# Automatic rack carrier, 2 tonnes

**Who needs it**
- Warehouse operators who run and repair their own fleet.
- They want a low under-ride jacking AGV: it drives under a rack, lifts it and carries it to the picker.

**Load and racks**
- Payload 2,000 kg, its centre up to 100 mm off the middle and 600 mm above the lifting surface.
- Existing racks: flat underside 370 mm above the floor, 1,300 mm square clear between the legs.
- At least 20 mm headroom going in, and legs at least 25 mm off the floor when carried.
- It turns on the spot under a lifted rack while the rack keeps its heading.

**Pace**
- 0.5 m/s loaded; full lift in 15 s; quarter turn of the rack in 6 s.
- 3 hours of loaded driving per charge.

**Site**
- Dry, indoors, 5 to 40 °C.
- Floor steps of 3 mm from rest and 5 mm on the move.
- Guidance by existing printed codes on the floor and under the middle of each rack.
- Existing docks: 48 V, 30 A, plug nose 76 by 40 mm, centred 221 mm above the floor. The nose floats 25 mm sideways and 10 mm in height.

**Safety**
- ISO 3691-4; finger gaps to ISO 13854.
- A raised load stays up without power.

**Upkeep**
- Wear parts from catalogues, changed on site with hand tools and a 500 kg hoist.
- Empty mass up to 450 kg.

**Business**
- 120 a year.
- Production cost aim: €14,000.

## Design

## What the racks fix
The rack's underside is at 370 mm. The deck's top therefore travels from 343 to 403, a stroke of 60. A raised rack hangs 33 clear of the floor.

The legs leave 1,300 square, and the cart must turn inside them. A body of 1,090 by 716 with 9 mm contact edges sweeps a circle of 1,140, which leaves 80 a side. This works only if wheels and deck turn about one centre, so the axle lies under the deck's centre.

The deck is 1,050 by 620. Crosswise it would overhang each flank by 167, so the empty cart travels with it lengthwise.

## Layouts weighed

| Question | Chosen | Rejected | Why it loses |
|---|---|---|---|
| Steering | Two drive wheels, four casters | Two steered drive units | Two more motors against the cost aim |
| Grip | Drives on rockers | Sprung drives | Stopping 2,394 kg at 0.7 m/s² with friction 0.4 needs 4.2 kN on the drives; the empty cart weighs 3.9 kN, so the springs would lift it |
| Lift | Four screws, one motor | Scissor | With arms at 10°, 20.8 kN / tan 10° = 118 kN of thrust, and the centre is blocked |
| Deck bearing | Hollow slewing ring | Central pivot | The camera needs the centre to see the rack's code |

## Six wheels on three points
Each drive wheel shares a rocker with a rear caster. The front casters share a crosswise beam. The chassis rests on three pivots, so all six wheels stay down. Two polyurethane buffers under the beam resist heeling; the sums below leave them out. A 5 mm step turns a rocker by 0.7° and the beam by 0.6°; steel stops come at 3° and 1.5°.

Payload, chassis, lift and deck come to about 2,313 kg, or 22.7 kN.
- **Front pivot:** 22.7 × 160/520 = 7.0 kN. Each rear pivot takes 7.9 kN.
- **Load 100 off toward a rear corner:** 1.96 kN m × √(1/0.524² + 1/1.04²) adds 4.2 kN to one rear pivot at worst. With the caster trailing, its wheel takes 12.1 × 245/405 = 7.3 kN plus the drive's weight. A curve at 0.5 m/s² adds about 1.1 kN. The tyre is rated 900 kg, or 8.8 kN.
- **Tipping sideways, load 100 off toward the line between front and rear pivot:** 2,313 × 9.81 × 0.085 / (2,000 × 0.898 + 313 × 0.15) = 1.05 m/s². Curves are held to 0.5.
- **Pulling away, load 100 back:** the lever falls to 0.074 m, which gives 0.91 m/s². The ramp is 0.3.

## Travel drives
Rolling at 2% takes 470 N and the ramp 718 N. That is 59 N m per wheel on a 100 mm radius. A 750 W servo on a 50:1 reducer gives 106 N m rated and 250 peak. At 3,000 rpm the 200 mm wheel runs 0.63 m/s.

From rest, a 3 mm step under both front casters takes 2 × 3.6 kN × 0.363 = 2.6 kN. The drives peak at 5 kN.

## Keeping the lift level
Four Tr24x5 screws rise in turning bronze nuts, 155 from the centre. One hollow gear times all four, so the deck stays level without software. One motor drives that gear, which saves three, and it is the same servo as the wheels', which saves a spare part.

With the load 100 off toward one screw:
- That screw carries 19.6 × (0.25 + 100/310) + 0.3 = 11.5 kN.
- The opposite one is pulled up by 1.1 kN. An angular contact bearing under a ledge in the gear plate holds it down.
- A quick stop adds 2,000 × 0.7 × 0.665 / 0.31 = 3.0 kN. The upward pull can then reach 4.1 kN. A plain radial bearing of that size usually takes only about 2.5 kN along its axis, so each nut has a 71908, specified for 5 kN. The thick shoulder of its outer ring faces up, against the ledge. It is still to be tested.

Pressure on 38 mm of full thread is 11,500 × 5 / (π × 21.5 × 2.5 × 38) = 9 MPa, against the 10 to 15 usual for bronze on steel; wear at 75 rpm is to be tested. The lead angle is 4.2° against a friction angle of 5.9° at 0.1, so the thread holds the load; the motor's brake backs it up.

At that friction, 20.8 kN needs 40 N m at the nuts, or 1.0 N m at the motor through 40:1 before losses. The servo gives 2.39. Speed is 6 mm/s. Four 25 mm rods guide the lift plate.

## Turning the deck
A loaded rack 1.4 m square has about 670 kg m². Reaching 30°/s in 1.5 s takes 235 N m plus ring friction. A 400 W servo through 420:1 is rated 400 N m.

A load spread over the 12 mm deck gives 0.036 MPa. At the ring's edge, where the milled seat leaves 11 mm, that bends a strip of the plate to 0.036 × 325² / 2 / 20.2 = 94 MPa. With the load 100 off, the pressure at the deck's end less than doubles, which keeps the stress under 190 against a yield of 355. A 10 mm doubler stiffens the middle. One 22 mm plate, recessed for the ring, would weigh about 19 kg more, against the mass limit.

## Pieces at 120 a year

| Pieces | Material | Process and what it asks |
|---|---|---|
| Base, webs, deck, doubler | S355 | Laser-cut; seats milled after welding, which warps them |
| Rockers, beam | S355, 20 and 30 | Plasma-cut; bosses welded in, then bored |
| Gear and lift plates | S355 | Plasma-cut, ground, milled; blackened, since paint would spoil the seats |
| Lift screws, gears | 42CrMo4 | Turned; threads cut, teeth hobbed |
| Nuts, guide bushes | Phosphor bronze | Turned |
| Wheel hubs | C45 | Turned |
| Bands, ribs, trays | DC01, 2 to 4 | Laser-cut and bent; no dedicated dies |
| Covers, end panels, gear guard | ABS | Vacuum-formed on cheap tools; needs draft and round rims |
| Centre ring | Aluminium | Spun |
| Wheel guards | Aluminium, 2.5 | Laser-cut, left flat |

Servos, reducers, drivers, slewing ring, bearings, casters, tyres, battery, scanner and switchgear are bought.

## Seeing, stopping, charging
One camera looks down through the base and one up through the ring. A scanner looks out through the open front waist. Scanner, two stop buttons and two contact edges work a two-channel safety relay.

The rear has no scanner, so the cart drives forward and backs onto its dock at 50 mm/s. A funnel about 150 by 76 at its mouth catches the plug.

The battery holds 48 × 50 = 2,400 Wh. Driving takes about 400 W and the electronics 60 W, which gives some 5 hours.

## Cables
Cables to the rear lie in trays over the rockers. Those to the rockers and the lift plate hang in loops. The deck carries only passive tags, so it needs no slip ring.

## Building and repairing it
1. Weld the frame, mill its seats and tops in one set-up, then drill and paint.
2. Drop in rockers and beam, then cameras, scanner and relay while the middle is open.
3. Build the gear plate aside. Turn each nut in its slots until the four screw heads lie within 0.02, then screw it tight.
4. Fit electrics, lift plate, ring and battery, then shells, wheel guards, covers and deck.

A wheel comes out sideways through its arch after the four screws of its guard, three cap screws and six M8. Nuts and guide bushes have grease nipples. Four lugs take hoist rings.

## Check against the brief

| Target | Verdict |
|---|---|
| 2,000 kg, 100 off, 600 up | To be tested at full load; screws and deck hold by calculation; the drive tyres come close to their rating, so their load must be weighed; the hold-down bearings are specified for 5 kN against a pull of 4.1 |
| Headroom 20, legs 25 | Headroom met: 26 over the name plate. The legs hang 33 up as drawn; sag and tilt under an off-centre load may take up to 8 of that, and are to be measured |
| Turn between the legs | Met: circle 1,140 in 1,300 |
| 0.5 m/s, 15 s, 6 s | Met by calculation: 0.63 m/s, 10 s, 4.5 s |
| 3 hours | To be tested; rolling resistance is assumed |
| 3 mm step from rest | Met by calculation with the load centred, which needs friction of about 0.33 against the 0.4 assumed. Missed on smooth paint with it 100 forward: that needs friction of about 0.68, so a run-up. The buyer is asked whether that will do |
| 5 mm step on the move | Missed: the arms' necks are estimated at 300 MPa against a yield of 345, and steps come daily. To be worked out: the load of a step taken at speed, and stronger necks sized for fatigue under it, which adds mass |
| Codes, dock | The cameras have a clear view, from 70 above the floor and 196 below the rack; reading the codes and docking are to be tested |
| 5 to 40 °C | To be tested; the panels are free to grow |
| ISO 13854 | Met between deck and covers: 27 at the hard stop against 25. Met round the edge of the covers' opening with the deck down: its radius of 246 leaves 27 to the slewing ring's teeth and at least 25 to the lift plate, where 240 would leave 21 and 23. The tyres run 20 from the skin, and 9 from the pivot seats behind it; at the flanks, guards that unscrew for a wheel change cover these gaps. Missed from below: a hand on the floor can still reach them through the 32 under the guards. To be worked out: shields that follow the rockers. Also open where the deck closes on the rack, and the rack's legs on the floor: how hands and feet are kept out there must be settled before release |
| ISO 3691-4 | Missed behind and beside the cart: a turning rack's corners sweep unseen there, as the front casters hide the flanks from the scanner. To be worked out: scanners for the rear and both flanks, with room made for them, against the cost aim. The rest is to be assessed |
| Load stays up | To be tested: the thread holds at a friction of 0.1, with the brake behind it |
| Site repair | Partly missed: lift nuts, guide bushes and wheel hubs are made parts, not catalogue ones. A worn tyre is changed with its hub, as it is pressed on; the front casters' screws lie under the electrics plate, which must come off first. The buyer is asked whether the made parts may be stocked as our spares, hubs with tyres on |
| 450 kg | The pieces add up to about 394, to which stronger necks and more scanners will add; to be weighed |
| €14,000 | Not costed yet, which must be done before release. One lift motor, a shared servo type, cut plate and formed ABS serve it |

Weak spots that stay open:
- A battery change means taking off the rear cover, both wheel guards, the rear shell and the socket bracket. The buyer has yet to say if this suits the site.
- The thrust bearings are open and packed only at assembly. They need a way to be regreased, or an interval for repacking.
- A kerb blow on one wheel brings the arms close to yield, so it may only be a rare event. The stronger necks must be sized for it too. The cart takes no 10 mm sills.

The model that follows doesn't have the stronger necks, the shields below the tyre guards or the scanners for rear and flanks yet. To do next:
1. Before release: work these three out and draw them.
2. Also before release: test them and the hold-down bearings at full load.
3. Also before release: ask the buyer about the run-up, the spares and the battery change. Without a yes, the brief stands.
4. Also before release: settle how hands and feet are kept out between deck, rack and floor and how the thrust bearings are greased, and cost the cart.

design.py (build123d, millimetres) builds the pieces and their assembly, and ends with product, the parts list, where each made piece names the folder of its shop programs. Its other words: bodies: what moves as one, the first standing still; joins: how the copies of a body hold; joints: a tree, each at 0 in the pose drawn; stops: copies that meet at the end of a range; couples: gears, screws, belts and cables; rolls: how it runs on the floor; cables: drawn only; order: each copy with the way it comes from, and how far; show: about six seconds of the product at work; along: threaded on before the wire is fixed; bends: pressed aside as the other moves; carries: the load of its use; yearly: how many are made in a year; spec: the ratings, loads, sizes and flows of such a product; turn: leaves its place by turning; drives: what moves each axis; tools: tool points with their payload; tolerances: datums, sizes and fits that matter, by piece. Part 1 of 4:

FILE: design.py
import math
from functools import cache

from build123d import *


# Body: x across, y along, the panel with the screen at -y (the rear)
HALF_W, HALF_L = 358, 545
END_R, CORNER_R = 700, 145
LAND = 3  # flat between two rolled arcs
SKIN = 2
SEAM = 1  # between the two end shells and the two covers, under the deck
SKIRT_Z, WAIST_LOW, WAIST_HIGH, RIM_Z, TOP_Z = 32, 126, 153, 275, 292
ARCH_R = 120
NOTCH_Y, NOTCH_W, NOTCH_TOP = 280, 38, 63
BUMPER_Z, BUMPER_H, BUMPER_OUT = 28, 16, 9
LEAD_Y, LEAD_Z, LEAD_D = 348, 41.5, 5  # behind the bumper, for its lead
WAIST_LAP = 10  # the waist strips lie behind the bands
COVER_T, BEVEL_W, BEVEL_R = 4, 24, 8
COVER_TRIM, COVER_GAP = 0.9, 0.3  # the rim is trimmed blunt and clears the bands
COVER_SCREW_X, COVER_SCREW_Y = 270, 440
WELL_R = 246  # leaves 27 to the slewing ring's teeth when the deck is down
WELL_BAY_W, WELL_BAY_Y = 210, 326  # room for the slewing pinion and 25 for a finger
LABEL_W, LABEL_H, LABEL_T, LABEL_X, BOND = 62, 24, 0.3, -12, 0.1

# End panels
WINDOW_W, WINDOW_H, WINDOW_R, WINDOW_Z = 480, 100, 10, 216
PANEL_T, PANEL_LAP, PANEL_END = 2.7, 9, 22  # the wall that forming leaves of a 5 mm sheet; its lap behind the band, along the window and at its ends
PANEL_STUD, PANEL_STUD_XS, PANEL_STUD_SPAN = (4, 12, 5.5, 0.8), (86, 251), 108  # ISO 13918 PT weld studs behind the band: thread, length, flange and its height
PANEL_NOTCH_D, PANEL_NOTCH_SPANS, STRAP = 12, (113, 108), (12, 117, 3)  # the notches round the studs let the ABS grow; steel straps clamp it beside each recess
RECESS_X, RECESS_W, RECESS_H, RECESS_Z, RECESS_DEEP, RECESS_DRAFT = 166, 136, 86, 218, 21, 3
FUNNEL_W, FUNNEL_H, FUNNEL_Z, FUNNEL_DEEP = 148, 74, 221, 40
THROAT_W, THROAT_H = 84, 48
FLUTE_X, FLUTE_R, FLUTE_DEEP = 25, 12, 5  # in the funnel's floor, ahead of the two power contacts
PORT_W, PORT_H = 78, 42
SCREEN_W, SCREEN_H, SCREEN_U, SCREEN_V = 98, 58, 7, -3
BUTTON_HOLE, BUTTON_U = 22.5, 28  # IEC 60947-5-1 mounting hole

# Deck
DECK_L, DECK_W, DECK_T, DECK_CORNER, DECK_Z = 1050, 620, 12, 120, 376
DECK_BORE, DECK_PCD, DECK_SINK = 294, 370, 1
DECK_DOWEL, DECK_DOWEL_PCD = 16, 456
DOUBLER_L, DOUBLER_W, DOUBLER_END_W, DOUBLER_SIDE, DOUBLER_T = 760, 575, 300, 300, 10  # welded under the deck, round the slewing ring and over its pinion
RING_PILOT_PLAY = 0.1  # of the doubler's bore on the slewing ring's rim
TAG_W, TAG_L, TAG_T, TAG_X = 74, 110, 0.5, -446
SHROUD_T, SHROUD_D, SHROUD_STEP_D, SHROUD_BORE, SHROUD_STEP, SHROUD_PCD = 2, 290, 175, 110, 25, 276
SHROUD_DEEP, SHROUD_EYE = 65, 90  # floor of the well

# Wheels
WHEEL_D, WHEEL_W, WHEEL_X = 200, 70, 280
CAP_D, CAP_EYE, CAP_PCD, CAP_TAP = 170, 48, 150, 8
AXLE_Z = WHEEL_D / 2

# Screws: clearance holes, pitches, ISO 4762 heads, ISO 10642 heads, key sizes
CLEAR = {3: 3.4, 4: 4.5, 5: 5.5, 6: 6.6, 8: 9, 10: 11, 12: 13.5}
PITCH = {3: 0.5, 4: 0.7, 5: 0.8, 6: 1, 8: 1.25, 10: 1.5, 12: 1.75}
CAP_HEAD = {3: 5.5, 4: 7, 5: 8.5, 6: 10, 8: 13, 10: 16, 12: 18}
HEX_HEAD = {6: (10, 4)}  # ISO 4017: flats, height
SUNK_HEAD = {4: 8.96, 6: 13.44, 8: 17.92, 10: 22.4}
HEX_KEY = {3: (2.5, 2), 4: (3, 2.5), 5: (4, 3), 6: (5, 4), 8: (6, 5), 10: (8, 6), 12: (10, 8)}
LEAD_IN, PRESS, RUN, SLIP = 0.5, 0.04, 0.05, 0.02  # chamfer, interference, running play and the play of a sliding seat
EDGE_BREAK, TAG_BREAK = 0.3, 0.2  # on the cut edges that a hand meets, and on the thin name plate

# Welded frame
BASE_Z, BASE_T, BASE_INSET, BASE_CORNER = 28, 12, 4, 1
WHEEL_BAY_X, WHEEL_BAY_Y, SERVO_BAY_W, SERVO_BAY_Y, EYE_D = 166, 96, 90, 225, 80
REAR_BAY_D, FRONT_BAY_D = 180, 174  # the casters swivel in these
WEB_T, WEB_H, WEB_LOW, WEB_TOE, NOSE_Z = 10, 140, 90, 45, 88
SIDE_WEB_X, CROSS_WEB_Y, REAR_WEB_X = 150, 205, 205
POST_W, WEB_BAY_W = 30, 150
SKIM = 1  # milled after welding: off webs, posts and seat pads in one set-up of the frame, and off the deck where the slewing ring bears
SEAT_PAD_T, SEAT_PAD_X, SEAT_LAND_X, SEAT_PAD_YS = 20, 312, 212, (-282, -104)
BEAM_PAD_W, BEAM_LAND_X, RELIEF_D = 102, 60, 14
LUG_W, LUG_L, LUG_X, LUG_TAP = 32, 35, 353, 22  # takes an M12 hoist ring, with a collar of up to 36, through each notch of the shell
LUG_PROUD, LUG_RELIEF = 2, 44  # the base's edge is set back round each lug

# Shell ribs and wheel arches
BRACKET_T, BRACKET_R = 4, 4
FORMER_W, FORMER_T = 16, 3
RIB_YS, RIB_SPAN, RIB_X, RIB_TAB_X, RIB_TAB_W = (176, 320), 36, 332, 300, 28
TAB_W, TAB_LOW, TAB_KNEE, TAB_FLAT = 24, 232, 258, 13  # under each cover screw
FOOT_ANGLE, FOOT_W, FOOT_H, FOOT_L, FOOT_HOLE = 8.5, 30, 60, 70, 55
ARCH_X, ARCH_W, ARCH_FOOT, ARCH_HOLE_Y = 319, 34, 30, 140
WHEEL_GUARD_R, WHEEL_GUARD_T = 138, 2.5
WHEEL_GUARD_HOLES = [(128, 121), (117, 158)]  # along from the axle and up from the floor, where band and waist strip lap

# Rockers, beam and casters
ROCKER_SWING, BEAM_SWING = 3, 1.5  # to their steel stops; a 5 mm step takes 0.7 and 0.6 degrees
ROCKER_T, ROCKER_X, ROCKER_TOP, BEAM_T, BEAM_Y, BEAM_TOP = 20, 252, 200, 30, 360, 180
NECK_R, NECK_RUN = 15, 12  # the inside corner where a rocker or the beam cranks up over its caster, and its distance from the pad
PIVOT_Y, PIVOT_Z, PIN_D = -160, 105, 35  # the drive wheel takes 0.6 of its rocker's load
PIN_PLAY = 0.08  # off the pin's ends; the bushes close as they are pressed into their seats
BOSS_D, BOSS_L, BOSS_PLAY = 70, 44, 0.4  # welded through each rocker and the beam, then bored
PIN_SEAT_D, PIN_PRESS, COLLAR_D, COLLAR_T = 45, 0.06, 52, 3  # the pin's thick middle takes the twist from the wheels; it is pressed home on its collar
CLIP_35, PIN_END, PIN_FLOAT = (33, 1.5, 1.6), 5, 1  # DIN 471; the pin past its circlip's face, and the room between circlip and seat
BUSH_D, BUSH_FLANGE_D, BUSH_FLANGE_T, END_PLAY = 41, 50, 3, 0.4
SEAT_T, SEAT_W, SEAT_FOOT_W, SEAT_FOOT_H, SEAT_HOLES = 20, 60, 106, 19, 84
SEAT_DOWEL, SEAT_DOWEL_L, SEAT_DOWEL_SPAN = 8, 16, 36
SPOT_D, SPOT = 18, 1  # spot face under a screw head
REAR_CASTER, FRONT_CASTER = (245, -380), (249, 376)
CASTER_H, CASTER_WHEEL_D, CASTER_WHEEL_W, CASTER_GAP, CASTER_TRAIL = 138, 100, 40, 2, 25
CASTER_HOLES, CASTER_PLATE_T, CASTER_RACE, CASTER_LEG_T, CASTER_AXLE = (90, 60), 8, (88, 24), 7, 15
PAD_L, PAD_W, PAD_T = 116, 90, 12
BEAM_HOLES = [(-120, 135), (120, 135)]  # hold the beam in the welding jig and the paint line
ROCKER_LAND, BEAM_LAND = (82, 118), (96, 168)  # flats that end the swing on steel, from the pivot
BUFFER_X, BUFFER_D, BUFFER_H, BUFFER_CROWN, BUFFER_STUD = 122, 40, 32, 1.5, (8, 14)  # under the beam, pressed 0.8: soft on their crowns over floor steps, stiff when the chassis heels
STOP_Y, STOP_SPAN, STOP_BAR, SLEEVE_D, SLEEVE_WALL, SLEEVE_L = -260, 50, (74, 25, 20), 20, 4, 122

# Servos (flange, pilot, bolt circle, screw, shaft, shaft length, body length)
SERVO_750 = (80, 70, 90, 5, 19, 35, 150)
SERVO_400 = (60, 50, 70, 4, 14, 30, 130)
# Right-angle reducers (side, depth, drop to the input axis, reach of the motor face, screw square, screw, pilot)
TRAVEL_BOX = (104, 82, 41, 95, 82, 8, 90)
LIFT_BOX = (84, 114, 70, 82, 64, 6, 50)
SLEW_BOX = (84, 120, 78, 60, 64, 6, 60)
TRAVEL_RATIO, LIFT_RATIO, SLEW_RATIO = 50, 20, 70
HUB_D, HUB_CUP_D, HUB_SEAT, HUB_WEB, HUB_PILOT, HUB_PCD = 160, 140, 46, 14, 44, 64
HUB_RIM_D, HUB_RIM_T, TYRE_PRESS = 168, 4, 0.2  # the tyre's steel band is pressed on up to the rim

# Lift: four screws rise in turning nuts, timed by one hollow gear
STROKE, OVERRUN = 60, 2
FINGER = 27  # left between the deck's doubler and the covers at the lower hard stop; ISO 13854 asks for 25
STATION_R = 155
TR_D, TR_PITCH, TR_ANGLE, TR_GAP, TR_BACKLASH = 24, 5, 30, 0.25, 0.1  # Tr24x5, ISO 2904
SCREW_THREAD, SCREW_NECK, SCREW_HEAD_D, SCREW_FLATS, SCREW_FLATS_L = 106, 12, 32, 27, 8
HEAD_POCKET = (36, SCREW_FLATS + 0.4, 7.5)  # length, width, corner radius
NUT_D, NUT_BODY, NUT_FLANGE_D, NUT_FLANGE_T, NUT_PCD = 32, 36, 58, 8, 46
NUT_COLLAR_D, NUT_COLLAR_H, NUT_COLLAR_BORE = 35, 9, 25
NUT_SINK = 3  # both ends of the thread are countersunk at 45 degrees to beyond its root, so that it ends blunt
NUT_SLOT = 45  # degrees: with eight holes in its gear, a nut is set to any angle, and its screw to any height
NIPPLE_D, NIPPLE_L = 6, 4  # DIN 3405 funnel nipples on nuts and guide bushes
PLATE_STOCK, GRINDING, POCKET = 20, 0.2, 6  # gear plate and lift plate are ground flat on both faces
GEAR_PLATE_X, GEAR_PLATE_EYE, GEAR_PLATE_NOTCH, STATION_EYE = 198, 104, 100, 48  # a station's eye is the housing shoulder of a 51108
LIFT_MODULE, NUT_TEETH, CENTRE_TEETH, PINION_TEETH, BACKLASH = 2.5, 40, 84, 20, 0.15
NUT_GEAR_W, CENTRE_GEAR_W, PINION_W = 25, 22, 24
# Keyed seats (bore, length, DIN 6885 A key's width, height and length, its depth in the shaft, the keyway from the axis)
LIFT_SEAT, SLEW_SEAT = (20, 24, 6, 6, 20, 3.5, 12.8), (25, 34, 8, 7, 32, 4, 15.8)
RADIAL, THRUST, CENTRE_BEARING = (40, 62, 12), (40, 60, 13), (110, 140, 16)  # 71908 AC, 51108, 6822 C3
HUB_PRESS, RIM_PRESS, BEARING_FLOAT = 0.01, 0.03, 0.2  # only the turning ring of a bearing is tight: k6 on the nut gears, N7 in the centre gear
HUB_LIMITS, RIM_LIMITS = (-0.008, 0.008), (-0.022, 0.018)  # those two fits, about the sizes as drawn
THRUST_SEAT, HUB_END, HUB_BORE = 2, 6, 26
CLIP_40, CLIP_110 = (37.5, 1.75, 1.85), (107, 1.5, 1.6)  # retaining rings: groove diameter, thickness, groove width
STUB_FLANGE_D, STUB_FLANGE_T, STUB_SHOULDER_D, STUB_SHOULDER, STUB_H, STUB_BORE, STUB_PILOT, STUB_PCD = 150, 6, 118, 15, 40, 94, 4, 134
CENTRE_LIP_D, CENTRE_LIP_T = 132, 4
GUIDE_X, GUIDE_Y, GUIDE_D = 95, 165, 25
GUIDE_BUSH_D, GUIDE_FLANGE_D, GUIDE_FLANGE_T, GUIDE_PCD, GUIDE_BELOW, GUIDE_ABOVE = 35, 56, 8, 45, 40, 52
GUIDE_NOSE_D, GUIDE_NOSE_L = 30, 18  # the bush's lower end is turned down, out of the upper limit switch's field
GREASE_Z, GREASE_GROOVE = 38, (27, 4)
WASHER_D, WASHER_T = 36, 8
LIFT_PLATE_X, LIFT_PLATE_Y, LIFT_PLATE_EYE, LOBE_X, LOBE_Y = 182, 186, 200, 80, 296
LIMIT_LEAD, LIMIT_SET = 2, 3  # an edge trips a switch this far before its axis; its slot sets it this far each way
GUARD_T, GUARD_PLAY, GUARD_DRAFT, GUARD_POST_H, GUARD_R = 2.3, 4, 3, 40, 12

# Slewing ring and its drive
SLEW_MODULE, RING_TEETH, SLEW_TEETH = 3, 144, 24
SLEW_HUB_D, SLEW_NOSE = 45, 3
RING_H, RING_STEP, RING_BORE, RING_RACE_D, RING_RIM_D, RING_PCD, RING_TEETH_W = 40, 4, 250, 320, 400, 280, 20
RING_DOWEL, RING_DOWEL_ANGLE, RING_DOWEL_SLOT = 8, 33.75, 10  # both are pressed into the ring; the lift plate takes one in a hole, the other in a slot that points at it
ZERO_SENSOR, ZERO_TAG_D = (-62, 240), 24
NIP_W, NIP_T, NIP_HOLES, NIP_PLAY = 90, 2, 56, 4  # guard round the slewing pinion

# Electrics
BATTERY, BATTERY_Y, BATTERY_GRIP = (300, 200, 215), -322, (20, 110, 28)
CLAMP_ROD_X, CLAMP_ROD_L, CLAMP_W, CLAMP_H = 165, 245, 50, 22
SOCKET_Y, SOCKET_HOLES, SOCKET_FLANGE_T = -428, (104, 40), 6
SOCKET_GUIDE, SOCKET_WALL, SOCKET_GAP = 18, 5, 1  # a parallel mouth lines the plug up before its blades meet the slots
CHANNEL_W, CHANNEL_H, CHANNEL_CHEEK, CHANNEL_TIP = 136, 202, 68, 26
SOCKET_FOOT, SOCKET_FOOT_Y, SOCKET_FOOT_HOLES = (150, 76, 10), -463, (108, 34)
CAMERA, CAMERA_EARS = (56, 56, 42), 72
BRIDGE_W, BRIDGE_L, BRIDGE_H, BRIDGE_FOOT, BRIDGE_HOLES = 112, 90, 84, 28, (144, 50)
SCANNER, SCANNER_HEAD_D, SCANNER_Y, SCANNER_HOLES = (102, 102, 125), 88, 469, (132, 60)  # its head stands 14 clear of the shell's former
SPEAKER_D, SPEAKER_Y, SPEAKER_HOLES = 60, 265, 56
SPACER_H, SPACERS = 150, [(-285, 205), (285, 205), (-110, 445), (110, 445)]
SHELF_T, SHELF_X, SHELF_Y, SHELF_SLOT_X, SHELF_SLOT_Y, SHELF_BAY_XS, SHELF_BAY_Y = 4, 300, 480, 56, 452, (-148, 108), 286
SHELF_EYE, SHELF_EYE_D = (138, 430), 24
DRIVER, DRIVER_EARS, DRIVERS = (36, 110, 78), 124, [(-272, 318), (272, 318), (-82, 362), (82, 362)]  # left, right, lift, slew
RAILS, RAIL_L, RAIL_HOLES = [(-198, 262), (-95, 262)], 75, 50  # on the electrics plate, and under it on the base
# Cases with two screw ears (size, span of the ears, place, turn): on the electrics plate, then on the base
CONTACTOR = ((56, 56, 56), 68, (-195, 397), 0)
BLOCK = ((104, 46, 34), 116, (-185, 332), 0)
PRECHARGE = ((50, 16, 16), 62, (-135, 398), 90)
CONVERTER = ((74, 74, 32), 86, (92, 264), 0)
BRAKE_RESISTOR = ((140, 40, 20), 152, (0, 165), 0)
BOARD, BOARD_HOLES, BOARD_AT, STANDOFF_H = (110, 100, 1.6), (100, 90), (175, 290), 10
RADIO, RADIO_EARS, RADIO_AT = (80, 50, 28), 94, (175, 385)
TRAY_T, TRAY_X, TRAY_EDGE_X, TRAY_L, TRAY_H, TRAY_HOLE_X, TRAY_HOLE_Y = 2, 165, 270, 220, 30, 180, 90
TIE_D, TIE_XS = 6, (222, 258)  # for cable ties, at both ends of a tray

# Worked out from the sizes above
END_CY = END_R - HALF_L
END_ANGLE = math.degrees(math.asin((HALF_W - CORNER_R) / math.hypot(END_R - CORNER_R, LAND)) - math.atan2(LAND, END_R - CORNER_R))
CORNER = Vector(HALF_W - CORNER_R, math.sqrt((END_R - CORNER_R) ** 2 + LAND ** 2 - (HALF_W - CORNER_R) ** 2) - END_CY)  # the centre of a corner's arc
PANEL_R = END_R - SKIN
RECESS_ANGLE = math.degrees(math.asin(RECESS_X / (PANEL_R - RECESS_DEEP)))
THROAT_Y = END_CY - PANEL_R + FUNNEL_DEEP
FLOOR = BASE_Z + BASE_T  # top of the base plate
SEAT_Z = FLOOR + SEAT_PAD_T - SKIM
STOP_Z = SEAT_Z + SLEEVE_L
NOSE_Y = BEAM_Y + BEAM_PAD_W / 2
LUG_Z = NOTCH_TOP - NOTCH_W / 2
HUB_X, HUB_L = WHEEL_X - HUB_RIM_T, WHEEL_W + HUB_RIM_T
ROCKER_MID = ROCKER_X + ROCKER_T / 2
PIN_SHOULDER = BOSS_L / 2 + COLLAR_T
SEAT_OFF = PIN_SHOULDER + END_PLAY + BUSH_FLANGE_T + SEAT_T / 2
PIN_CLIP = SEAT_OFF + SEAT_T / 2 + PIN_FLOAT
PIN_L = round(2 * (PIN_CLIP + PIN_END))
PLATE_T = PLATE_STOCK - 2 * GRINDING
PAD_TOP = CASTER_H + PAD_T
POST_X, POST_Y = SIDE_WEB_X - POST_W / 2, CROSS_WEB_Y - POST_W / 2
GEAR_PLATE_Z = FLOOR + WEB_H
GEAR_DECK = GEAR_PLATE_Z + PLATE_T  # top of the gear plate
GEAR_Z = GEAR_DECK - THRUST_SEAT + THRUST[2]
NUT_Z = GEAR_Z + NUT_GEAR_W
NUT_HUB = GEAR_Z - GEAR_PLATE_Z + HUB_END
CENTRE_GEAR_Z = GEAR_DECK + STUB_SHOULDER + CENTRE_BEARING[2] + CENTRE_LIP_T - CENTRE_GEAR_W
DOUBLER_Z = DECK_Z - DOUBLER_T
DROP = DOUBLER_Z - TOP_Z - FINGER - OVERRUN  # of the stroke, below the height as drawn
RISE = STROKE - DROP
RING_TOP = DECK_Z + SKIM
RING_PILOT = RING_RIM_D + RING_PILOT_PLAY
RING_Z = RING_TOP - RING_H
LIFT_PLATE_Z = RING_Z - PLATE_T
NUT_TOP = NUT_FLANGE_T + NUT_COLLAR_H
SCREW_HEAD_H = round(LIFT_PLATE_Z + POCKET - DROP - OVERRUN - NUT_Z - NUT_TOP, 1)
SCREW_L = SCREW_THREAD + SCREW_NECK + SCREW_HEAD_H
SCREW_Z = LIFT_PLATE_Z + POCKET - SCREW_L
TR_ROOT = TR_D - TR_PITCH - 2 * TR_GAP
GUIDE_Z = GEAR_DECK - GUIDE_BELOW - OVERRUN - RISE
GUIDE_L = LIFT_PLATE_Z + POCKET - GUIDE_Z
LIMIT_ZS = (GUIDE_Z + RISE + LIMIT_LEAD, GUIDE_Z - WASHER_T - DROP - LIMIT_LEAD)
LIFT_CENTRES = LIFT_MODULE * (CENTRE_TEETH + PINION_TEETH) / 2
SLEW_Y = SLEW_MODULE * (RING_TEETH + SLEW_TEETH) / 2
SLEW_PINION_H = SLEW_SEAT[1] + WASHER_T
SLEW_PINION_Z = RING_Z + RING_STEP + (RING_TEETH_W + PINION_W) / 2 - SLEW_PINION_H
SHROUD_Z = RING_TOP - RING_STEP + SHROUD_T - SHROUD_DEEP
SHELF_Z = FLOOR + SPACER_H
SHELF_TOP = SHELF_Z + SHELF_T
RIB_TOP = TOP_Z - COVER_T
FORMER_Y = RIB_YS[1] + RIB_SPAN / 2
RIB_FOOT_X = (RIB_X + HALF_W - BASE_INSET - 2) / 2

UP = (Align.CENTER, Align.CENTER, Align.MIN)
DOWN = (Align.CENTER, Align.CENTER, Align.MAX)
CUT = Mode.SUBTRACT


def polar(r, angle):
    return (r * math.cos(math.radians(angle)), r * math.sin(math.radians(angle)))


def circle_of(d, count, start=0):
    return [polar(d / 2, start + 360 * k / count) for k in range(count)]


def corners(x, y):
    return [(-x, -y), (x, -y), (-x, y), (x, y)]


def at(origin, z_dir=(0, 0, 1), x_dir=None):
    return Plane(origin=origin, x_dir=x_dir, z_dir=z_dir).location


ACROSS = lambda x, y=0, z=0: at((x, y, z), (1, 0, 0), (0, 1, 0))  # a plate that stands along the vehicle
ALONG = lambda y, z=0: at((0, y, z), (0, -1, 0), (1, 0, 0))  # a plate that stands across it


def on_end(radius, angle, z):
    """A place on the rear end's arc: z points outward and y up."""
    out = (*polar(1, angle - 90), 0)
    return at((radius * out[0], END_CY + radius * out[1], z), out, (*polar(1, angle), 0))


def recess_floor(side):
    return on_end(PANEL_R - RECESS_DEEP, side * RECESS_ANGLE, RECESS_Z)


def plan(inset):
    """The body's outline, set in by inset."""
    nose = Vector(0, inset - HALF_L)
    shoulder = Vector(0, END_CY) + Vector(polar(END_R - inset, END_ANGLE - 90))
    corner = shoulder + Vector(polar(LAND, END_ANGLE))
    flank = corner + Vector(polar(CORNER_R - inset, END_ANGLE + 90)) + Vector(CORNER_R - inset, 0)
    with BuildSketch(mode=Mode.PRIVATE) as outline:
        with BuildLine():
            for sy in (1, -1):
                ThreePointArc((-shoulder.X, sy * shoulder.Y), (0, sy * nose.Y), (shoulder.X, sy * shoulder.Y))
                for sx in (1, -1):
                    Line((sx * shoulder.X, sy * shoulder.Y), (sx * corner.X, sy * corner.Y))
                    RadiusArc((sx * corner.X, sy * corner.Y), (sx * flank.X, sy * flank.Y), -sx * sy * (CORNER_R - inset))
                Line((sy * flank.X, flank.Y), (sy * flank.X, -flank.Y))
        make_face()
    return outline.sketch


def end_wall(outer, inner, z0, z1, start):
    """A wall round the rear end between two insets, from start behind the axle."""
    with BuildPart(mode=Mode.PRIVATE) as wall:
        with BuildSketch(Plane.XY.offset(z0)) as ring:
            add(plan(outer))
            add(plan(inner), mode=CUT)
            with Locations((0, -start)):
                Rectangle(3 * HALF_W, 2 * HALF_L, align=(Align.CENTER, Align.MIN), mode=CUT)
        extrude(ring.sketch, z1 - z0)
    return wall.part


def arch_room():
    with BuildPart(mode=Mode.PRIVATE) as room:
        with Locations((0, 0, AXLE_Z)):
            Cylinder(ARCH_R, 3 * HALF_W, rotation=(0, 90, 0))
    return room.part


def cut_edges(sheet, t):
    """Where the two faces of a bent sheet meet its cut rim and windows."""
    sides = {}
    for face in sheet.faces():
        for edge in face.edges():
            sides.setdefault(edge, []).append(face.normal_at(edge @ 0.5))
    return [edge for edge, normals in sides.items() if len(normals) == 2 and abs(normals[0].dot(normals[1])) < 0.5 and abs(edge.length - t) > 0.05 * t]


def broken_sheet(blank, t):
    with BuildPart(mode=Mode.PRIVATE) as sheet:
        add(blank)
        chamfer(cut_edges(sheet.part, t), EDGE_BREAK)
    return sheet.part


# ---------------------------------------------------------------- shells and covers
def guard_threads(sheet):
    """M4 for the wheel guards, through both flanks of a band or strip."""
    with BuildPart(mode=Mode.PRIVATE) as threaded:
        add(sheet)
        with BuildSketch(Plane.YZ):
            add(discs([(-y, z) for y, z in WHEEL_GUARD_HOLES], 4))
        extrude(amount=2 * HALF_W, both=True, mode=CUT)
    return threaded.part


def upper_band_blank():
    spread = math.degrees(math.asin(WINDOW_W / 2 / END_R))
    with BuildPart(mode=Mode.PRIVATE) as window:  # its ends are square to the sheet
        with BuildSketch(Plane(on_end(END_R, -spread, WINDOW_Z) * Rot(0, 90, 0))):
            Rectangle(4 * SKIN, WINDOW_H)
        revolve(axis=Axis((0, END_CY, 0), (0, 0, 1)), revolution_arc=2 * spread)
        fillet(window.edges().sort_by(SortBy.LENGTH)[:4], WINDOW_R)
    with BuildPart() as band:
        add(end_wall(0, SKIN, WAIST_HIGH, RIM_Z, SEAM / 2))
        add(arch_room(), mode=CUT)
        add(window.part, mode=CUT)
    return band.part


def make_upper_band():
    return guard_threads(broken_sheet(upper_band_blank(), SKIN))


def lower_band_blank():
    with BuildPart() as band:
        add(end_wall(0, SKIN, SKIRT_Z, WAIST_LOW, SEAM / 2))
        add(arch_room(), mode=CUT)
        with BuildSketch(Plane.YZ):  # ways in for the hoist rings and the bumper's lead
            with Locations((-NOTCH_Y, SKIRT_Z)):
                SlotOverall(2 * (NOTCH_TOP - SKIRT_Z), NOTCH_W, rotation=90)
            with Locations((-LEAD_Y, LEAD_Z)):
                Circle(LEAD_D / 2)
        extrude(amount=2 * HALF_W, both=True, mode=CUT)
    return band.part


def make_lower_band():
    return guard_threads(broken_sheet(lower_band_blank(), SKIN))


def make_waist_strip():
    """Rolled like the bands and welded behind them; round the end its top edge lies under the former."""
    with BuildPart() as strip:
        add(end_wall(SKIN, 2 * SKIN, WAIST_LOW - WAIST_LAP, WAIST_HIGH + WAIST_LAP, SEAM / 2))
        add(arch_room(), mode=CUT)
        with Locations((0, -FORMER_Y, WAIST_HIGH)):
            Box(3 * HALF_W, HALF_L, WAIST_LAP, align=(Align.CENTER, Align.MAX, Align.MIN), mode=CUT)
    return guard_threads(strip.part)


def make_side_strip():
    """The front waist is open for the scanner beyond this strip"""
    with BuildPart() as strip:
        with BuildSketch():
            with Locations((0, WAIST_LOW - WAIST_LAP - AXLE_Z)):
                Rectangle(FORMER_Y, WAIST_HIGH - WAIST_LOW + 2 * WAIST_LAP, align=(Align.MIN, Align.MIN))
            Circle(ARCH_R, mode=CUT)
            add(discs([(y, z - AXLE_Z) for y, z in WHEEL_GUARD_HOLES], 4), mode=CUT)
        extrude(amount=SKIN / 2, both=True)
    return strip.part


def make_wheel_guard():
    """Origin on the axle, z along it. It keeps fingers out of the gap round the tyre from the side, not yet from below, and comes off for a wheel change."""
    with BuildPart() as guard:
        with BuildSketch() as outline:
            Circle(WHEEL_GUARD_R)
            with Locations((0, SKIRT_Z - AXLE_Z)):
                Rectangle(3 * WHEEL_GUARD_R, 3 * WHEEL_GUARD_R, align=(Align.CENTER, Align.MIN), mode=Mode.INTERSECT)
            fillet([v for v in outline.vertices() if v.Y < -1], 6)
            add(discs([(way * y, z - AXLE_Z) for y, z in WHEEL_GUARD_HOLES for way in (-1, 1)], CLEAR[4]), mode=CUT)
        extrude(amount=WHEEL_GUARD_T / 2, both=True)
        chamfer(guard.edges().filter_by(Plane.XY), EDGE_BREAK)
    return guard.part


def make_bumper():
    with BuildPart() as bumper:
        add(end_wall(-BUMPER_OUT, 0, BUMPER_Z, BUMPER_Z + BUMPER_H, NOTCH_Y + NOTCH_W / 2))
        outside = plan(-BUMPER_OUT).wire()
        fillet([e for e in bumper.edges() if abs(e.tangent_at(0.5).Z) < 0.1 and outside.distance_to((e @ 0.5) - Vector(0, 0, (e @ 0.5).Z)) < 0.1], BUMPER_H * 0.4)
    return bumper.part


def cover_body(wall, below=0):
    """The top cover's outside (wall = 0) or the room under it, which runs on below the rim."""
    slope = (TOP_Z - RIM_Z) / BEVEL_W
    inset, rise = wall * math.hypot(1, slope) / slope - below / slope, TOP_Z - RIM_Z - wall + below
    with BuildPart(mode=Mode.PRIVATE) as body:
        with BuildSketch(Plane.XY.offset(RIM_Z - below)):
            add(plan(inset))
        extrude(amount=rise, taper=math.degrees(math.atan(1 / slope)))
        fillet(body.edges().group_by(Axis.Z)[-1], BEVEL_R - wall)
    return body.part


def well_outline():
    with BuildSketch(mode=Mode.PRIVATE) as well:
        Circle(WELL_R)
        RectangleRounded(WELL_BAY_W, WELL_BAY_Y, 20, align=(Align.CENTER, Align.MIN))
    return well.sketch


def cover_half(end):
    """Each half rests on the ribs and slides out from under the lowered deck; its two screws lie flush in the corners."""
    with BuildPart(mode=Mode.PRIVATE) as cover:
        add(cover_body(0))
        add(cover_body(COVER_T, 1), mode=CUT)
        extrude(Pos(0, 0, RIM_Z + COVER_GAP) * plan(COVER_TRIM), TOP_Z, dir=(0, 0, 1), mode=Mode.INTERSECT)
        with BuildSketch(Plane.XY.offset(TOP_Z)):
            add(well_outline())
        extrude(amount=-2 * COVER_T, mode=CUT)
        with Locations(*[(x, y, TOP_Z) for x, y in COVER_HOLES]):
            CounterSinkHole(CLEAR[4] / 2, SUNK_HEAD[4] / 2, 2 * COVER_T, 90)
        split(bisect_by=Plane((0, end * SEAM / 2, 0), z_dir=(0, end, 0)))
    return cover.part


def make_rear_cover():
    return cover_half(-1)


def make_front_cover():
    return cover_half(1)


def make_warning_label():
    with BuildPart() as label:
        slope = Vector(-BEVEL_W, TOP_Z - RIM_Z).normalized()
        low = Vector(END_R - BEVEL_W / 2, (TOP_Z + RIM_Z) / 2) - slope * (LABEL_H / 2 + 1) + Vector(slope.Y, -slope.X) * BOND / 2
        out = Vector(slope.Y, -slope.X) * LABEL_T
        with BuildSketch(Plane.XZ):
            Polygon(low, low + out, low + out + slope * LABEL_H, low + slope * LABEL_H, align=None)
        revolve(axis=Axis.Z, revolution_arc=math.degrees(LABEL_W / END_R))
        fillet(label.edges().sort_by(SortBy.LENGTH)[:4], 3)
    return label.part


def panel_body(wall, funnel, margin=0):
    """All that lies behind an end panel's face (wall = 0) or behind its back."""
    front = END_CY - PANEL_R - 2
    with BuildPart(mode=Mode.PRIVATE) as body:
        with Locations((0, END_CY, WINDOW_Z)):
            Cylinder(PANEL_R - wall, WINDOW_H + 2 * PANEL_LAP + 2 * margin, rotation=(0, 0, 90))
        with Locations((0, front, WINDOW_Z)):
            Box(WINDOW_W + 2 * PANEL_END + 2 * margin, 90 + margin, 2 * WINDOW_H, align=(Align.CENTER, Align.MIN, Align.CENTER), mode=Mode.INTERSECT)
        for side in (-1, 1):
            with BuildPart(mode=Mode.PRIVATE) as recess:
                with BuildSketch(Plane(at((side * RECESS_X, front, RECESS_Z), (0, 1, 0), (1, 0, 0)))):
                    RectangleRounded(RECESS_W + 2 * wall, RECESS_H + 2 * wall, 10 + wall)
                extrude(amount=80, taper=RECESS_DRAFT)
                floor = Plane(recess_floor(side)).offset(-wall)
                split(bisect_by=floor, keep=Keep.TOP)
                fillet(recess.faces().filter_by(floor).edges(), 2 + wall)
            add(recess.part, mode=CUT)
        if funnel:
            with BuildPart(mode=Mode.PRIVATE) as throat:
                deep = THROAT_Y - front
                flare = Vector(FUNNEL_W - THROAT_W, FUNNEL_H - THROAT_H) / 2 / (deep - 5)
                grow = Vector(math.hypot(1, flare.X), math.hypot(1, flare.Y)) * wall
                for back in (deep, -wall):
                    with BuildSketch(Plane(at((0, THROAT_Y - back, FUNNEL_Z), (0, 1, 0), (1, 0, 0)))):
                        Rectangle(THROAT_W + 2 * (grow.X + flare.X * back), THROAT_H + 2 * (grow.Y + flare.Y * back))
                loft()
                fillet([e for e in throat.edges() if e.center().Y > front + 1], 3 + wall)
            add(throat.part, mode=CUT)
            with BuildPart(mode=Mode.PRIVATE) as flutes:
                with BuildSketch(Plane(ALONG(THROAT_Y + wall, FUNNEL_Z - THROAT_H / 2 - FLUTE_DEEP + FLUTE_R))):
                    add(discs([(-FLUTE_X, 0), (FLUTE_X, 0)], 2 * (FLUTE_R + wall)))
                extrude(amount=FUNNEL_DEEP / 2 + wall, taper=-RECESS_DRAFT)
                fillet(flutes.edges().group_by(Axis.Y)[-1], 2 + wall)
            add(flutes.part, mode=CUT)
        front_face = body.faces().filter_by(GeomType.CYLINDER).sort_by(SortBy.AREA)[-1]
        fillet([e for rim in front_face.inner_wires() for e in rim.edges()], PANEL_T + 1.5 - wall)  # a formed sheet leaves round rims
    return body.part


def screen_centre():
    return (recess_floor(1) * Pos(SCREEN_U, SCREEN_V)).position


# Behind the upper band at each strap, z inward; then the studs above and below it
STRAPS = [on_end(PANEL_R, math.degrees(math.asin(sx * x / PANEL_R)), WINDOW_Z) * Rot(0, 180, 0) for sx in (-1, 1) for x in PANEL_STUD_XS]
PANEL_STUDS = [strap * Pos(0, way * PANEL_STUD_SPAN / 2) for strap in STRAPS for way in (-1, 1)]
PANEL_NOTCHES = [at((strap * Pos(0, way * span / 2, PANEL_STUD[1] / 2)).position, (0, -1, 0)) for strap, span in zip(STRAPS, 2 * PANEL_NOTCH_SPANS) for way in (-1, 1)]  # along the panel's way in
STRAP_SEAT = PANEL_T + STRAP[0] ** 2 / 8 / PANEL_R


def make_rear_panel():
    with BuildPart() as panel:
        add(panel_body(0, True))
        add(panel_body(PANEL_T, True, 1), mode=CUT)
        with BuildSketch(Plane.XZ):
            with Locations((0, FUNNEL_Z)):
                RectangleRounded(PORT_W, PORT_H, 4)
            with Locations((screen_centre().X, screen_centre().Z)):
                RectangleRounded(SCREEN_W, SCREEN_H, 3.5)
        extrude(amount=HALF_L, mode=CUT)
        with Locations(recess_floor(-1) * Pos(-BUTTON_U, 0)):
            Cylinder(BUTTON_HOLE / 2, 4 * PANEL_T, mode=CUT)
        with Locations(*PANEL_NOTCHES):
            Cylinder(PANEL_NOTCH_D / 2, PANEL_STUD[1], align=UP, mode=CUT)
    return panel.part


FRONT_BUTTONS = [(-1, -40), (1, 34), (-1, 4), (-1, 42), (1, -BUTTON_U)]  # stop, key, reset, brake release and main switch


def make_front_panel():
    with BuildPart() as panel:
        add(panel_body(0, False))
        add(panel_body(PANEL_T, False, 1), mode=CUT)
        with Locations(*PANEL_NOTCHES):
            Cylinder(PANEL_NOTCH_D / 2, PANEL_STUD[1], align=UP, mode=CUT)
        with Locations(*[recess_floor(side) * Pos(u, 0) for side, u in FRONT_BUTTONS]):
            Cylinder(BUTTON_HOLE / 2, 4 * PANEL_T, mode=CUT)
    return panel.part


def make_panel_strap():
    """Behind the panel from stud to stud: blows on the buttons and the funnel pass through it into the band."""
    wide, length, t = STRAP
    with BuildPart() as strap:
        with BuildSketch():
            RectangleRounded(wide, length, 3)
            add(discs([(0, -PANEL_STUD_SPAN / 2), (0, PANEL_STUD_SPAN / 2)], CLEAR[PANEL_STUD[0]]), mode=CUT)
        extrude(amount=t)
    return strap.part


def make_panel_stud():
    d, length, flange, high = PANEL_STUD
    return round_piece([(0, 0), (flange, 0), (flange, high), (d, high), (d, length), (0, length)], (4,))


# ---------------------------------------------------------------- deck
def deck_outline():
    with BuildSketch(mode=Mode.PRIVATE) as outline:
        Circle(DECK_L / 2)
        Rectangle(2 * DECK_L, DECK_W, mode=Mode.INTERSECT)
        fillet([v for v in outline.vertices() if abs(v.Y) > 1], DECK_CORNER)
        Circle(DECK_BORE / 2, mode=CUT)
    return outline.sketch


def make_deck():
    """The slewing ring's seat is milled in its underside after welding, in one set-up with the doubler's bore."""
    with BuildPart() as deck:
        extrude(deck_outline(), DECK_T)
        chamfer(deck.edges().filter_by(Plane.XY), EDGE_BREAK)
        extrude(discs(DECK_DOWELS, DECK_DOWEL), DECK_T, mode=CUT)
        Cylinder(RING_PILOT / 2, SKIM, align=UP, mode=CUT)
        with Locations(Pos(0, 0, DECK_T)), PolarLocations(DECK_PCD / 2, 8):
            CounterSinkHole(CLEAR[10] / 2, SUNK_HEAD[10] / 2 + DECK_SINK, counter_sink_angle=90)
    return deck.part


def doubler_outline():
    half = [(DOUBLER_SIDE / 2, -DOUBLER_W / 2), (DOUBLER_L / 2, -DOUBLER_END_W / 2), (DOUBLER_L / 2, DOUBLER_END_W / 2), (DOUBLER_SIDE / 2, DOUBLER_W / 2)]
    return rounded(half + [(-x, -y) for x, y in half], 60)


def make_deck_doubler():
    """Stitch-welded round its outline only; flush dowels take the shear next to the ring. Its bore is the ring's pilot. The zero switch reads one of its two tags when the deck lies lengthwise."""
    with BuildPart() as doubler:
        with BuildSketch():
            add(doubler_outline())
            add(discs(DECK_DOWELS, DECK_DOWEL), mode=CUT)
            add(discs(ZERO_TAGS, ZERO_TAG_D), mode=CUT)
        extrude(amount=DOUBLER_T)
        add(bored(RING_PILOT, DOUBLER_T), mode=CUT)
    return doubler.part


def make_zero_tag():
    return dowel(ZERO_TAG_D - 2 * BOND, DOUBLER_T)


def name_plate_outline():
    with BuildSketch(mode=Mode.PRIVATE) as outline:
        RectangleRounded(TAG_W, TAG_L, 4)
    return outline.sketch


def make_name_plate():
    with BuildPart() as plate:
        extrude(name_plate_outline(), TAG_T)
        chamfer(plate.edges().group_by(Axis.Z)[-1], TAG_BREAK)
    return plate.part


def shroud_line():
    """The face of the centre ring as (radius, height), from its floor outward."""
    step = SHROUD_DEEP - SHROUD_STEP
    return [(SHROUD_EYE / 2, 0), (SHROUD_BORE / 2, 0), (SHROUD_BORE / 2, step), (SHROUD_STEP_D / 2, step), (SHROUD_STEP_D / 2, SHROUD_DEEP), (SHROUD_D / 2, SHROUD_DEEP)]


def make_centre_ring():
    face = shroud_line()
    back = [(r + SHROUD_T * (0 < k < 5), z - SHROUD_T) for k, (r, z) in enumerate(face)]
    with BuildPart() as ring:
        with BuildSketch(Plane.XZ) as section:
            Polygon(*back, *face[::-1], align=None)
            for k in range(1, 5):
                inside, outside = (face[k], back[k]) if k % 2 else (back[k], face[k])
                fillet(section.vertices().sort_by_distance(inside)[0], SHROUD_T)
                fillet(section.vertices().sort_by_distance(outside)[0], 2 * SHROUD_T)
        revolve(axis=Axis.Z)
        with Locations(Pos(0, 0, SHROUD_DEEP)), PolarLocations(SHROUD_PCD / 2, 4, 45):
            Hole(CLEAR[4] / 2)
    return ring.part


# ---------------------------------------------------------------- places that repeat
def grid(size, centre=(0, 0)):
    return [(centre[0] + x, centre[1] + y) for x, y in corners(size[0] / 2, size[1] / 2)]


STATIONS = circle_of(2 * STATION_R, 4, -90)
GUIDES = corners(GUIDE_X, GUIDE_Y)
POSTS = corners(POST_X, POST_Y)
CASTERS = [(sx * x, y) for x, y in (REAR_CASTER, FRONT_CASTER) for sx in (-1, 1)]  # two on the rockers, then two on the beam
BUFFERS = [(sx * BUFFER_X, BEAM_Y) for sx in (-1, 1)]
ZERO_TAGS = [(way * ZERO_SENSOR[1], -way * ZERO_SENSOR[0]) for way in (-1, 1)]
DECK_DOWELS = circle_of(DECK_DOWEL_PCD, 8)
LUGS = corners(LUG_X, NOTCH_Y)
LIFT_PINION = polar(LIFT_CENTRES, 45)
GUARD_POSTS = circle_of(2 * LIFT_CENTRES, 4, 45)[1:]
COVER_HOLES = corners(COVER_SCREW_X, COVER_SCREW_Y)
TAB_REACH = Vector(COVER_SCREW_X, COVER_SCREW_Y) - CORNER
RIB_HOLES = [(sx * RIB_FOOT_X, -end * y) for end in (1, -1) for y in RIB_YS for sx in (end, -end)]
FOOT_HOLES = [(end * x, end * (END_CY + y)) for end in (1, -1) for x, y in (polar(PANEL_R - FOOT_HOLE, a - 90) for a in (-FOOT_ANGLE, FOOT_ANGLE))]
ARCH_HOLES = [(sx * (ARCH_X + ARCH_W / 2), y) for sx in (-1, 1) for y in (-ARCH_HOLE_Y, ARCH_HOLE_Y)]
SEATS = [at((sx * ROCKER_MID + way * SEAT_OFF, PIVOT_Y, PIVOT_Z), (-way, 0, 0), (0, -way, 0)) for sx in (-1, 1) for way in (-1, 1)]
SEATS += [at((0, BEAM_Y + way * SEAT_OFF, PIVOT_Z), (0, -way, 0), (way, 0, 0)) for way in (-1, 1)]
SEAT_SCREWS, SEAT_DOWELS = ([tuple((seat * Pos(u * span / 2, 0)).position)[:2] for seat in SEATS for u in (-1, 1)] for span in (SEAT_HOLES, SEAT_DOWEL_SPAN))
SLEEVES = [(sx * ROCKER_MID + u * STOP_SPAN / 2, STOP_Y) for sx in (-1, 1) for u in (-1, 1)]
CLAMP_RODS = [(sx * CLAMP_ROD_X, BATTERY_Y) for sx in (-1, 1)]
SOCKET_FEET = grid(SOCKET_FOOT_HOLES, (0, SOCKET_FOOT_Y - 8))
TRAY_HOLES = [(sx * TRAY_HOLE_X, y) for sx in (-1, 1) for y in (-TRAY_HOLE_Y, TRAY_HOLE_Y)]
GUIDE_SCREWS = [(x + u, y + v) for x, y in GUIDES for u, v in circle_of(GUIDE_PCD, 3, 60 if x > 0 else 0)]
RING_SCREWS, RING_DOWELS = circle_of(RING_PCD, 8, 22.5), circle_of(RING_PCD, 2, RING_DOWEL_ANGLE)
DRIVER_SCREWS = [(x, y + way * DRIVER_EARS / 2) for x, y in DRIVERS for way in (-1, 1)]
RAIL_SCREWS = [(x, y + way * RAIL_HOLES / 2) for x, y in RAILS for way in (-1, 1)]
SHELF_EARS, BASE_EARS = ([(x + u, y + v) for _, span, (x, y), turn in cases for u, v in circle_of(span, 2, turn)] for cases in ((CONTACTOR, BLOCK, PRECHARGE), (CONVERTER, BRAKE_RESISTOR)))
RADIO_SCREWS = [(RADIO_AT[0] + way * RADIO_EARS / 2, RADIO_AT[1]) for way in (-1, 1)]
SPEAKER_SCREWS = grid((SPEAKER_HOLES, SPEAKER_HOLES), (0, SPEAKER_Y))
BASE_TAPS = {4: SPEAKER_SCREWS + BASE_EARS + RAIL_SCREWS[2:], 5: grid(BRIDGE_HOLES),
             6: RIB_HOLES + FOOT_HOLES + ARCH_HOLES + SPACERS + grid(SCANNER_HOLES, (0, SCANNER_Y)), 8: CLAMP_RODS + SOCKET_FEET}


def discs(points, d):
    with BuildSketch(mode=Mode.PRIVATE) as pattern:
        with Locations(*points):
            Circle(d / 2)
    return pattern.sketch


def rounded(points, radius, necks=()):
    """A polygon with all its corners rounded; those in necks get the neck's radius."""
    with BuildSketch(mode=Mode.PRIVATE) as shape:
        Polygon(*points, align=None)
        fillet([v for v in shape.vertices() if all(math.dist((v.X, v.Y), neck) > radius for neck in necks)], radius)
        for neck in necks:
            fillet(shape.vertices().sort_by_distance(neck)[0], NECK_R)
    return shape.sketch


def strip(line, t):
    """The section of a sheet along a centre line of straights and arcs, cut square at its ends."""
    sides = [[edge.position_at(u) + edge.tangent_at(u).cross(Vector(0, 0, 1)) * way * t / 2 for u in (0, 0.5, 1)] + [edge.geom_type] for way in (1, -1) for edge in line.order_edges()]
    half = len(sides) // 2
    with BuildSketch(mode=Mode.PRIVATE) as section:
        with BuildLine():
            for a, b, c, kind in sides:
                Line(a, c) if kind == GeomType.LINE else ThreePointArc(a, b, c)
            Line(sides[0][0], sides[half][0])
            Line(sides[half - 1][2], sides[-1][2])
        make_face()
    return section.sketch


def folded(points, t, radius):
    """The section of a sheet that is folded at the corners of its centre line."""
    with BuildLine(mode=Mode.PRIVATE) as line:
        FilletPolyline(*points, radius=radius + t / 2)
    return strip(line.wire(), t)


def turned(points, broken=()):
    """Half the section of a round piece from (diameter, z); the corners listed in broken get the lead-in chamfer."""
    with BuildSketch(mode=Mode.PRIVATE) as half:
        Polygon(*[(d / 2, z) for d, z in points], align=None)
        for k in broken:
            chamfer(half.vertices().sort_by_distance((points[k][0] / 2, points[k][1]))[0], LEAD_IN)
    return half.sketch


def tapped(d, depth):
    """A blind tapped hole, downward from z = 0, with its tap drill running on to a point."""
    core, drilled = d - PITCH[d], depth + 3 * PITCH[d]
    with BuildPart(mode=Mode.PRIVATE) as hole:
        with BuildSketch(Plane.XZ):
            add(turned([(0, 0), (0, -drilled - 0.18 * core), (core, -drilled), (core, -depth), (d, -depth), (d, 0)]))
        revolve(axis=Axis.Z)
    return hole.part


def reamed(d, depth):
    """A blind dowel hole, downward from z = 0, with its drill running on to a point."""
    core = round(d - 0.2, 1)
    return round_piece([(0, 0), (0, -depth - 0.5 - 0.18 * core), (core, -depth - 0.5), (core, -depth), (d, -depth), (d, 0)])

# ---------------------------------------------------------------- frame
def base_outline():
    """Open under the wheels, reducers and travel servos, so that none of them meets it at the end of a rocker's swing."""
    with BuildSketch(mode=Mode.PRIVATE) as outline:
        add(plan(BASE_INSET))
        with Locations(*[(sx * (WHEEL_BAY_X + HALF_W / 2), 0) for sx in (-1, 1)]):
            RectangleRounded(HALF_W, 2 * WHEEL_BAY_Y, 10, mode=CUT)
        with Locations(*[(sx * (WHEEL_BAY_X + SERVO_BAY_W / 2), 0) for sx in (-1, 1)]):
            RectangleRounded(SERVO_BAY_W, SERVO_BAY_Y, 10, align=(Align.CENTER, Align.MIN), mode=CUT)
        with Locations(*LUGS):
            Rectangle(2 * LUG_L, LUG_W, mode=CUT)
            Rectangle(2 * LUG_PROUD, LUG_RELIEF, mode=CUT)
        flank, bay = HALF_W - BASE_INSET, WHEEL_BAY_X + SERVO_BAY_W
        sharp = [(flank, WHEEL_BAY_Y), (flank, NOTCH_Y - LUG_RELIEF / 2), (flank, NOTCH_Y + LUG_RELIEF / 2)]
        fillet([outline.vertices().sort_by_distance(point)[0] for point in [p for x, y in sharp for p in corners(x, y)] + corners(bay, WHEEL_BAY_Y)[2:]], BASE_CORNER)
        add(discs(CASTERS[:2], REAR_BAY_D), mode=CUT)
        add(discs(CASTERS[2:], FRONT_BAY_D), mode=CUT)
        Circle(EYE_D / 2, mode=CUT)
        add(discs([(0, SPEAKER_Y)], SPEAKER_D - 10), mode=CUT)
    return outline.sketch


BASE_RELIEFS = SEAT_SCREWS + SLEEVES + BUFFERS


def make_base_plate():
    with BuildPart() as base:
        extrude(base_outline(), BASE_T, dir=(0, 0, 1))
        chamfer(base.edges().filter_by(Plane.XY), EDGE_BREAK)
        with BuildSketch():
            add(discs(BASE_RELIEFS, RELIEF_D))
            for d, points in BASE_TAPS.items():
                add(discs(points, d))
        extrude(amount=BASE_T, mode=CUT)
        chamfer(base.edges(Select.LAST).group_by(Axis.Z)[0], EDGE_BREAK)  # the holes' mouths on the open underside
    return base.part


def web(outline, bay=0, bay_w=0, slots=()):
    """A web of the frame with a bay in its top edge, from the floor of the bay up, and upright slots (x, from, to) for M12 switches."""
    with BuildPart(mode=Mode.PRIVATE) as plate:
        with BuildSketch():
            Polygon(*outline, align=None)
            if bay:
                with Locations((0, bay)):
                    RectangleRounded(bay_w, WEB_H, 12, align=(Align.CENTER, Align.MIN), mode=CUT)
            for x, low, high in slots:
                with Locations((x, (low + high) / 2)):
                    SlotCenterToCenter(high - low, CLEAR[12], rotation=90, mode=CUT)
        extrude(amount=WEB_T / 2, both=True)
    return plate.part


def make_side_web(top=WEB_H):
    """Its nose is the beam's stop."""
    nose, shoulder = NOSE_Z - FLOOR, CROSS_WEB_Y + 2 * WEB_T
    return web([(-CROSS_WEB_Y, 0), (NOSE_Y, 0), (NOSE_Y, nose), (BEAM_Y - BEAM_T / 2 - WEB_T, nose), (shoulder, WEB_H - WEB_T), (shoulder, top), (-CROSS_WEB_Y, top)], WEB_LOW - 5, 64)


def make_rear_web(top=WEB_H):
    """Its ends step onto the seat pads and run out low."""
    heel = SIDE_WEB_X + WEB_T
    half = [(heel, 0), (heel, SEAT_PAD_T), (REAR_WEB_X, SEAT_PAD_T), (REAR_WEB_X, WEB_TOE), (heel + WEB_T, WEB_H - WEB_T), (heel + WEB_T, top)]
    return web(half + [(-x, z) for x, z in half[::-1]])


def make_front_web(top=WEB_H):
    slots = [(GUIDE_X, z - FLOOR - LIMIT_SET, z - FLOOR + LIMIT_SET) for z in LIMIT_ZS]
    return web([(-SIDE_WEB_X, 0), (SIDE_WEB_X, 0), (SIDE_WEB_X, top), (-SIDE_WEB_X, top)], WEB_LOW, WEB_BAY_W, slots)


def within(points, xs, ys):
    return [(x, y) for x, y in points if min(xs) < x < max(xs) and min(ys) < y < max(ys)]


def oblong(xs, ys):
    with BuildSketch(mode=Mode.PRIVATE) as shape:
        with Locations((sum(xs) / 2, sum(ys) / 2)):
            Rectangle(abs(xs[1] - xs[0]), abs(ys[1] - ys[0]))
    return shape.sketch


# Pads under the pivot seats: from and to in x, the same of the milled land, from and to in y
LEFT_PAD, RIGHT_PAD = (((sx * (SIDE_WEB_X + WEB_T), sx * SEAT_PAD_X), (sx * SEAT_LAND_X, sx * SEAT_PAD_X), SEAT_PAD_YS) for sx in (-1, 1))
BEAM_PAD = ((-SIDE_WEB_X, SIDE_WEB_X), (-BEAM_LAND_X, BEAM_LAND_X), (NOSE_Y - BEAM_PAD_W, NOSE_Y))


def seat_pad(xs, land, ys):
    """Welded all round to the base and to the webs; land, dowel holes and threads are cut afterwards."""
    with BuildPart(mode=Mode.PRIVATE) as pad:
        with BuildSketch():
            add(oblong(xs, ys))
            for points, d in ((SEAT_SCREWS + SLEEVES, 10), (BUFFERS, BUFFER_STUD[0])):
                if within(points, xs, ys):
                    add(discs(within(points, xs, ys), d), mode=CUT)
        extrude(amount=SEAT_PAD_T)
        with BuildSketch(Plane.XY.offset(SEAT_PAD_T)):
            add(oblong(land, ys))
        extrude(amount=-SKIM, mode=CUT)
        with Locations(*[(x, y, SEAT_PAD_T - SKIM) for x, y in within(SEAT_DOWELS, xs, ys)]):
            add(reamed(SEAT_DOWEL, SEAT_DOWEL_L / 2), mode=CUT)
    return pad.part


def make_left_seat_pad():
    return seat_pad(*LEFT_PAD)


def make_right_seat_pad():
    return seat_pad(*RIGHT_PAD)


def make_beam_pad():
    return seat_pad(*BEAM_PAD)


def make_lifting_lug():
    """z = 0 on its outer face; it is let into the base's edge and stands proud of it, so that the hoist ring's collar seats on it alone."""
    with BuildPart() as lug:
        Box(LUG_W, LUG_W, LUG_L, align=DOWN)
        add(tapped(12, LUG_TAP), mode=CUT)
    return lug.part


POST_TAP = 22


def make_frame_post():
    with BuildPart() as post:
        Box(POST_W, POST_W, WEB_H, align=UP)
        add(Pos(0, 0, WEB_H) * tapped(12, POST_TAP), mode=CUT)
    return post.part


def wheel_arch_blank():
    """Origin on the axle, z along it."""
    r, low, bend = ARCH_R + SKIN / 2, FLOOR + SKIN / 2 - AXLE_Z, 1.5 * SKIN
    with BuildLine() as line:
        ThreePointArc((-r, 0), (0, r), (r, 0))
        for way in (-1, 1):
            FilletPolyline((way * r, 0), (way * r, low), (way * (r + ARCH_FOOT), low), radius=bend)
    with BuildPart() as arch:
        extrude(strip(line.wire(), SKIN), ARCH_W / 2, both=True)
        with Locations(*[(way * ARCH_HOLE_Y, low, 0) for way in (-1, 1)]):
            Cylinder(CLEAR[6] / 2, 2 * SKIN, rotation=(90, 0, 0), mode=CUT)
    return arch.part


def make_wheel_arch():
    return broken_sheet(wheel_arch_blank(), SKIN)


def make_shell_rib():
    """Its foot stands on the base, its edge carries both bands and is notched for the waist strip, its tab carries the top cover."""
    web_y, low, high, bend = (RIB_SPAN - BRACKET_T) / 2, FLOOR + BRACKET_T / 2, RIB_TOP - BRACKET_T / 2, BRACKET_T + BRACKET_R
    toe, edge, tab = 2 * RIB_FOOT_X - RIB_X, HALF_W - SKIN, RIB_TAB_X + RIB_TAB_W
    with BuildPart() as rib:
        with BuildSketch(Plane.YZ.offset(RIB_TAB_X)):
            add(folded([(-RIB_SPAN / 2, low), (web_y, low), (web_y, high), (-RIB_SPAN / 2, high)], BRACKET_T, BRACKET_R))
        extrude(amount=edge - RIB_TAB_X)
        with BuildSketch(Plane.XZ):
            Polygon((RIB_X, FLOOR), (toe, FLOOR), (toe, FLOOR + 2 * bend), (edge, FLOOR + 3 * bend), (edge, RIM_Z - 12), (tab, RIB_TOP - 2 * bend), (tab, RIB_TOP),
                    (RIB_TAB_X, RIB_TOP), (RIB_TAB_X, RIM_Z - 10), (RIB_X, RIM_Z - 50), align=None)
            with Locations((edge, (WAIST_LOW + WAIST_HIGH) / 2)):
                Rectangle(2 * SKIN, WAIST_HIGH - WAIST_LOW + 2 * (WAIST_LAP + SKIN), mode=CUT)
        extrude(amount=RIB_SPAN, both=True, mode=Mode.INTERSECT)
        with Locations((RIB_FOOT_X, 0, low)):
            Cylinder(CLEAR[6] / 2, BRACKET_T, mode=CUT)
    return rib.part


def make_cover_tab():
    """Welded into a corner of the upper band; x runs outward from that corner's centre."""
    leg, high, screw_r = math.sqrt((CORNER_R - SKIN) ** 2 - (TAB_W / 2) ** 2) - BRACKET_T / 2, RIB_TOP - BRACKET_T / 2, TAB_REACH.length
    with BuildPart() as tab:
        with BuildSketch(Plane.XZ):
            add(folded([(leg, TAB_LOW), (leg, TAB_KNEE), (screw_r + TAB_FLAT, high), (screw_r - TAB_FLAT, high)], BRACKET_T, BRACKET_R))
        extrude(amount=TAB_W / 2, both=True)
        with Locations((screw_r, 0, high)):
            Cylinder(4 / 2, BRACKET_T, mode=CUT)
    return tab.part


def make_shell_former():
    """Welded inside the upper band's lower edge, from rib to rib round the end: it holds the curve and takes knocks."""
    with BuildPart() as former:
        add(end_wall(SKIN, SKIN + FORMER_W, 0, FORMER_T, FORMER_Y))
    return former.part
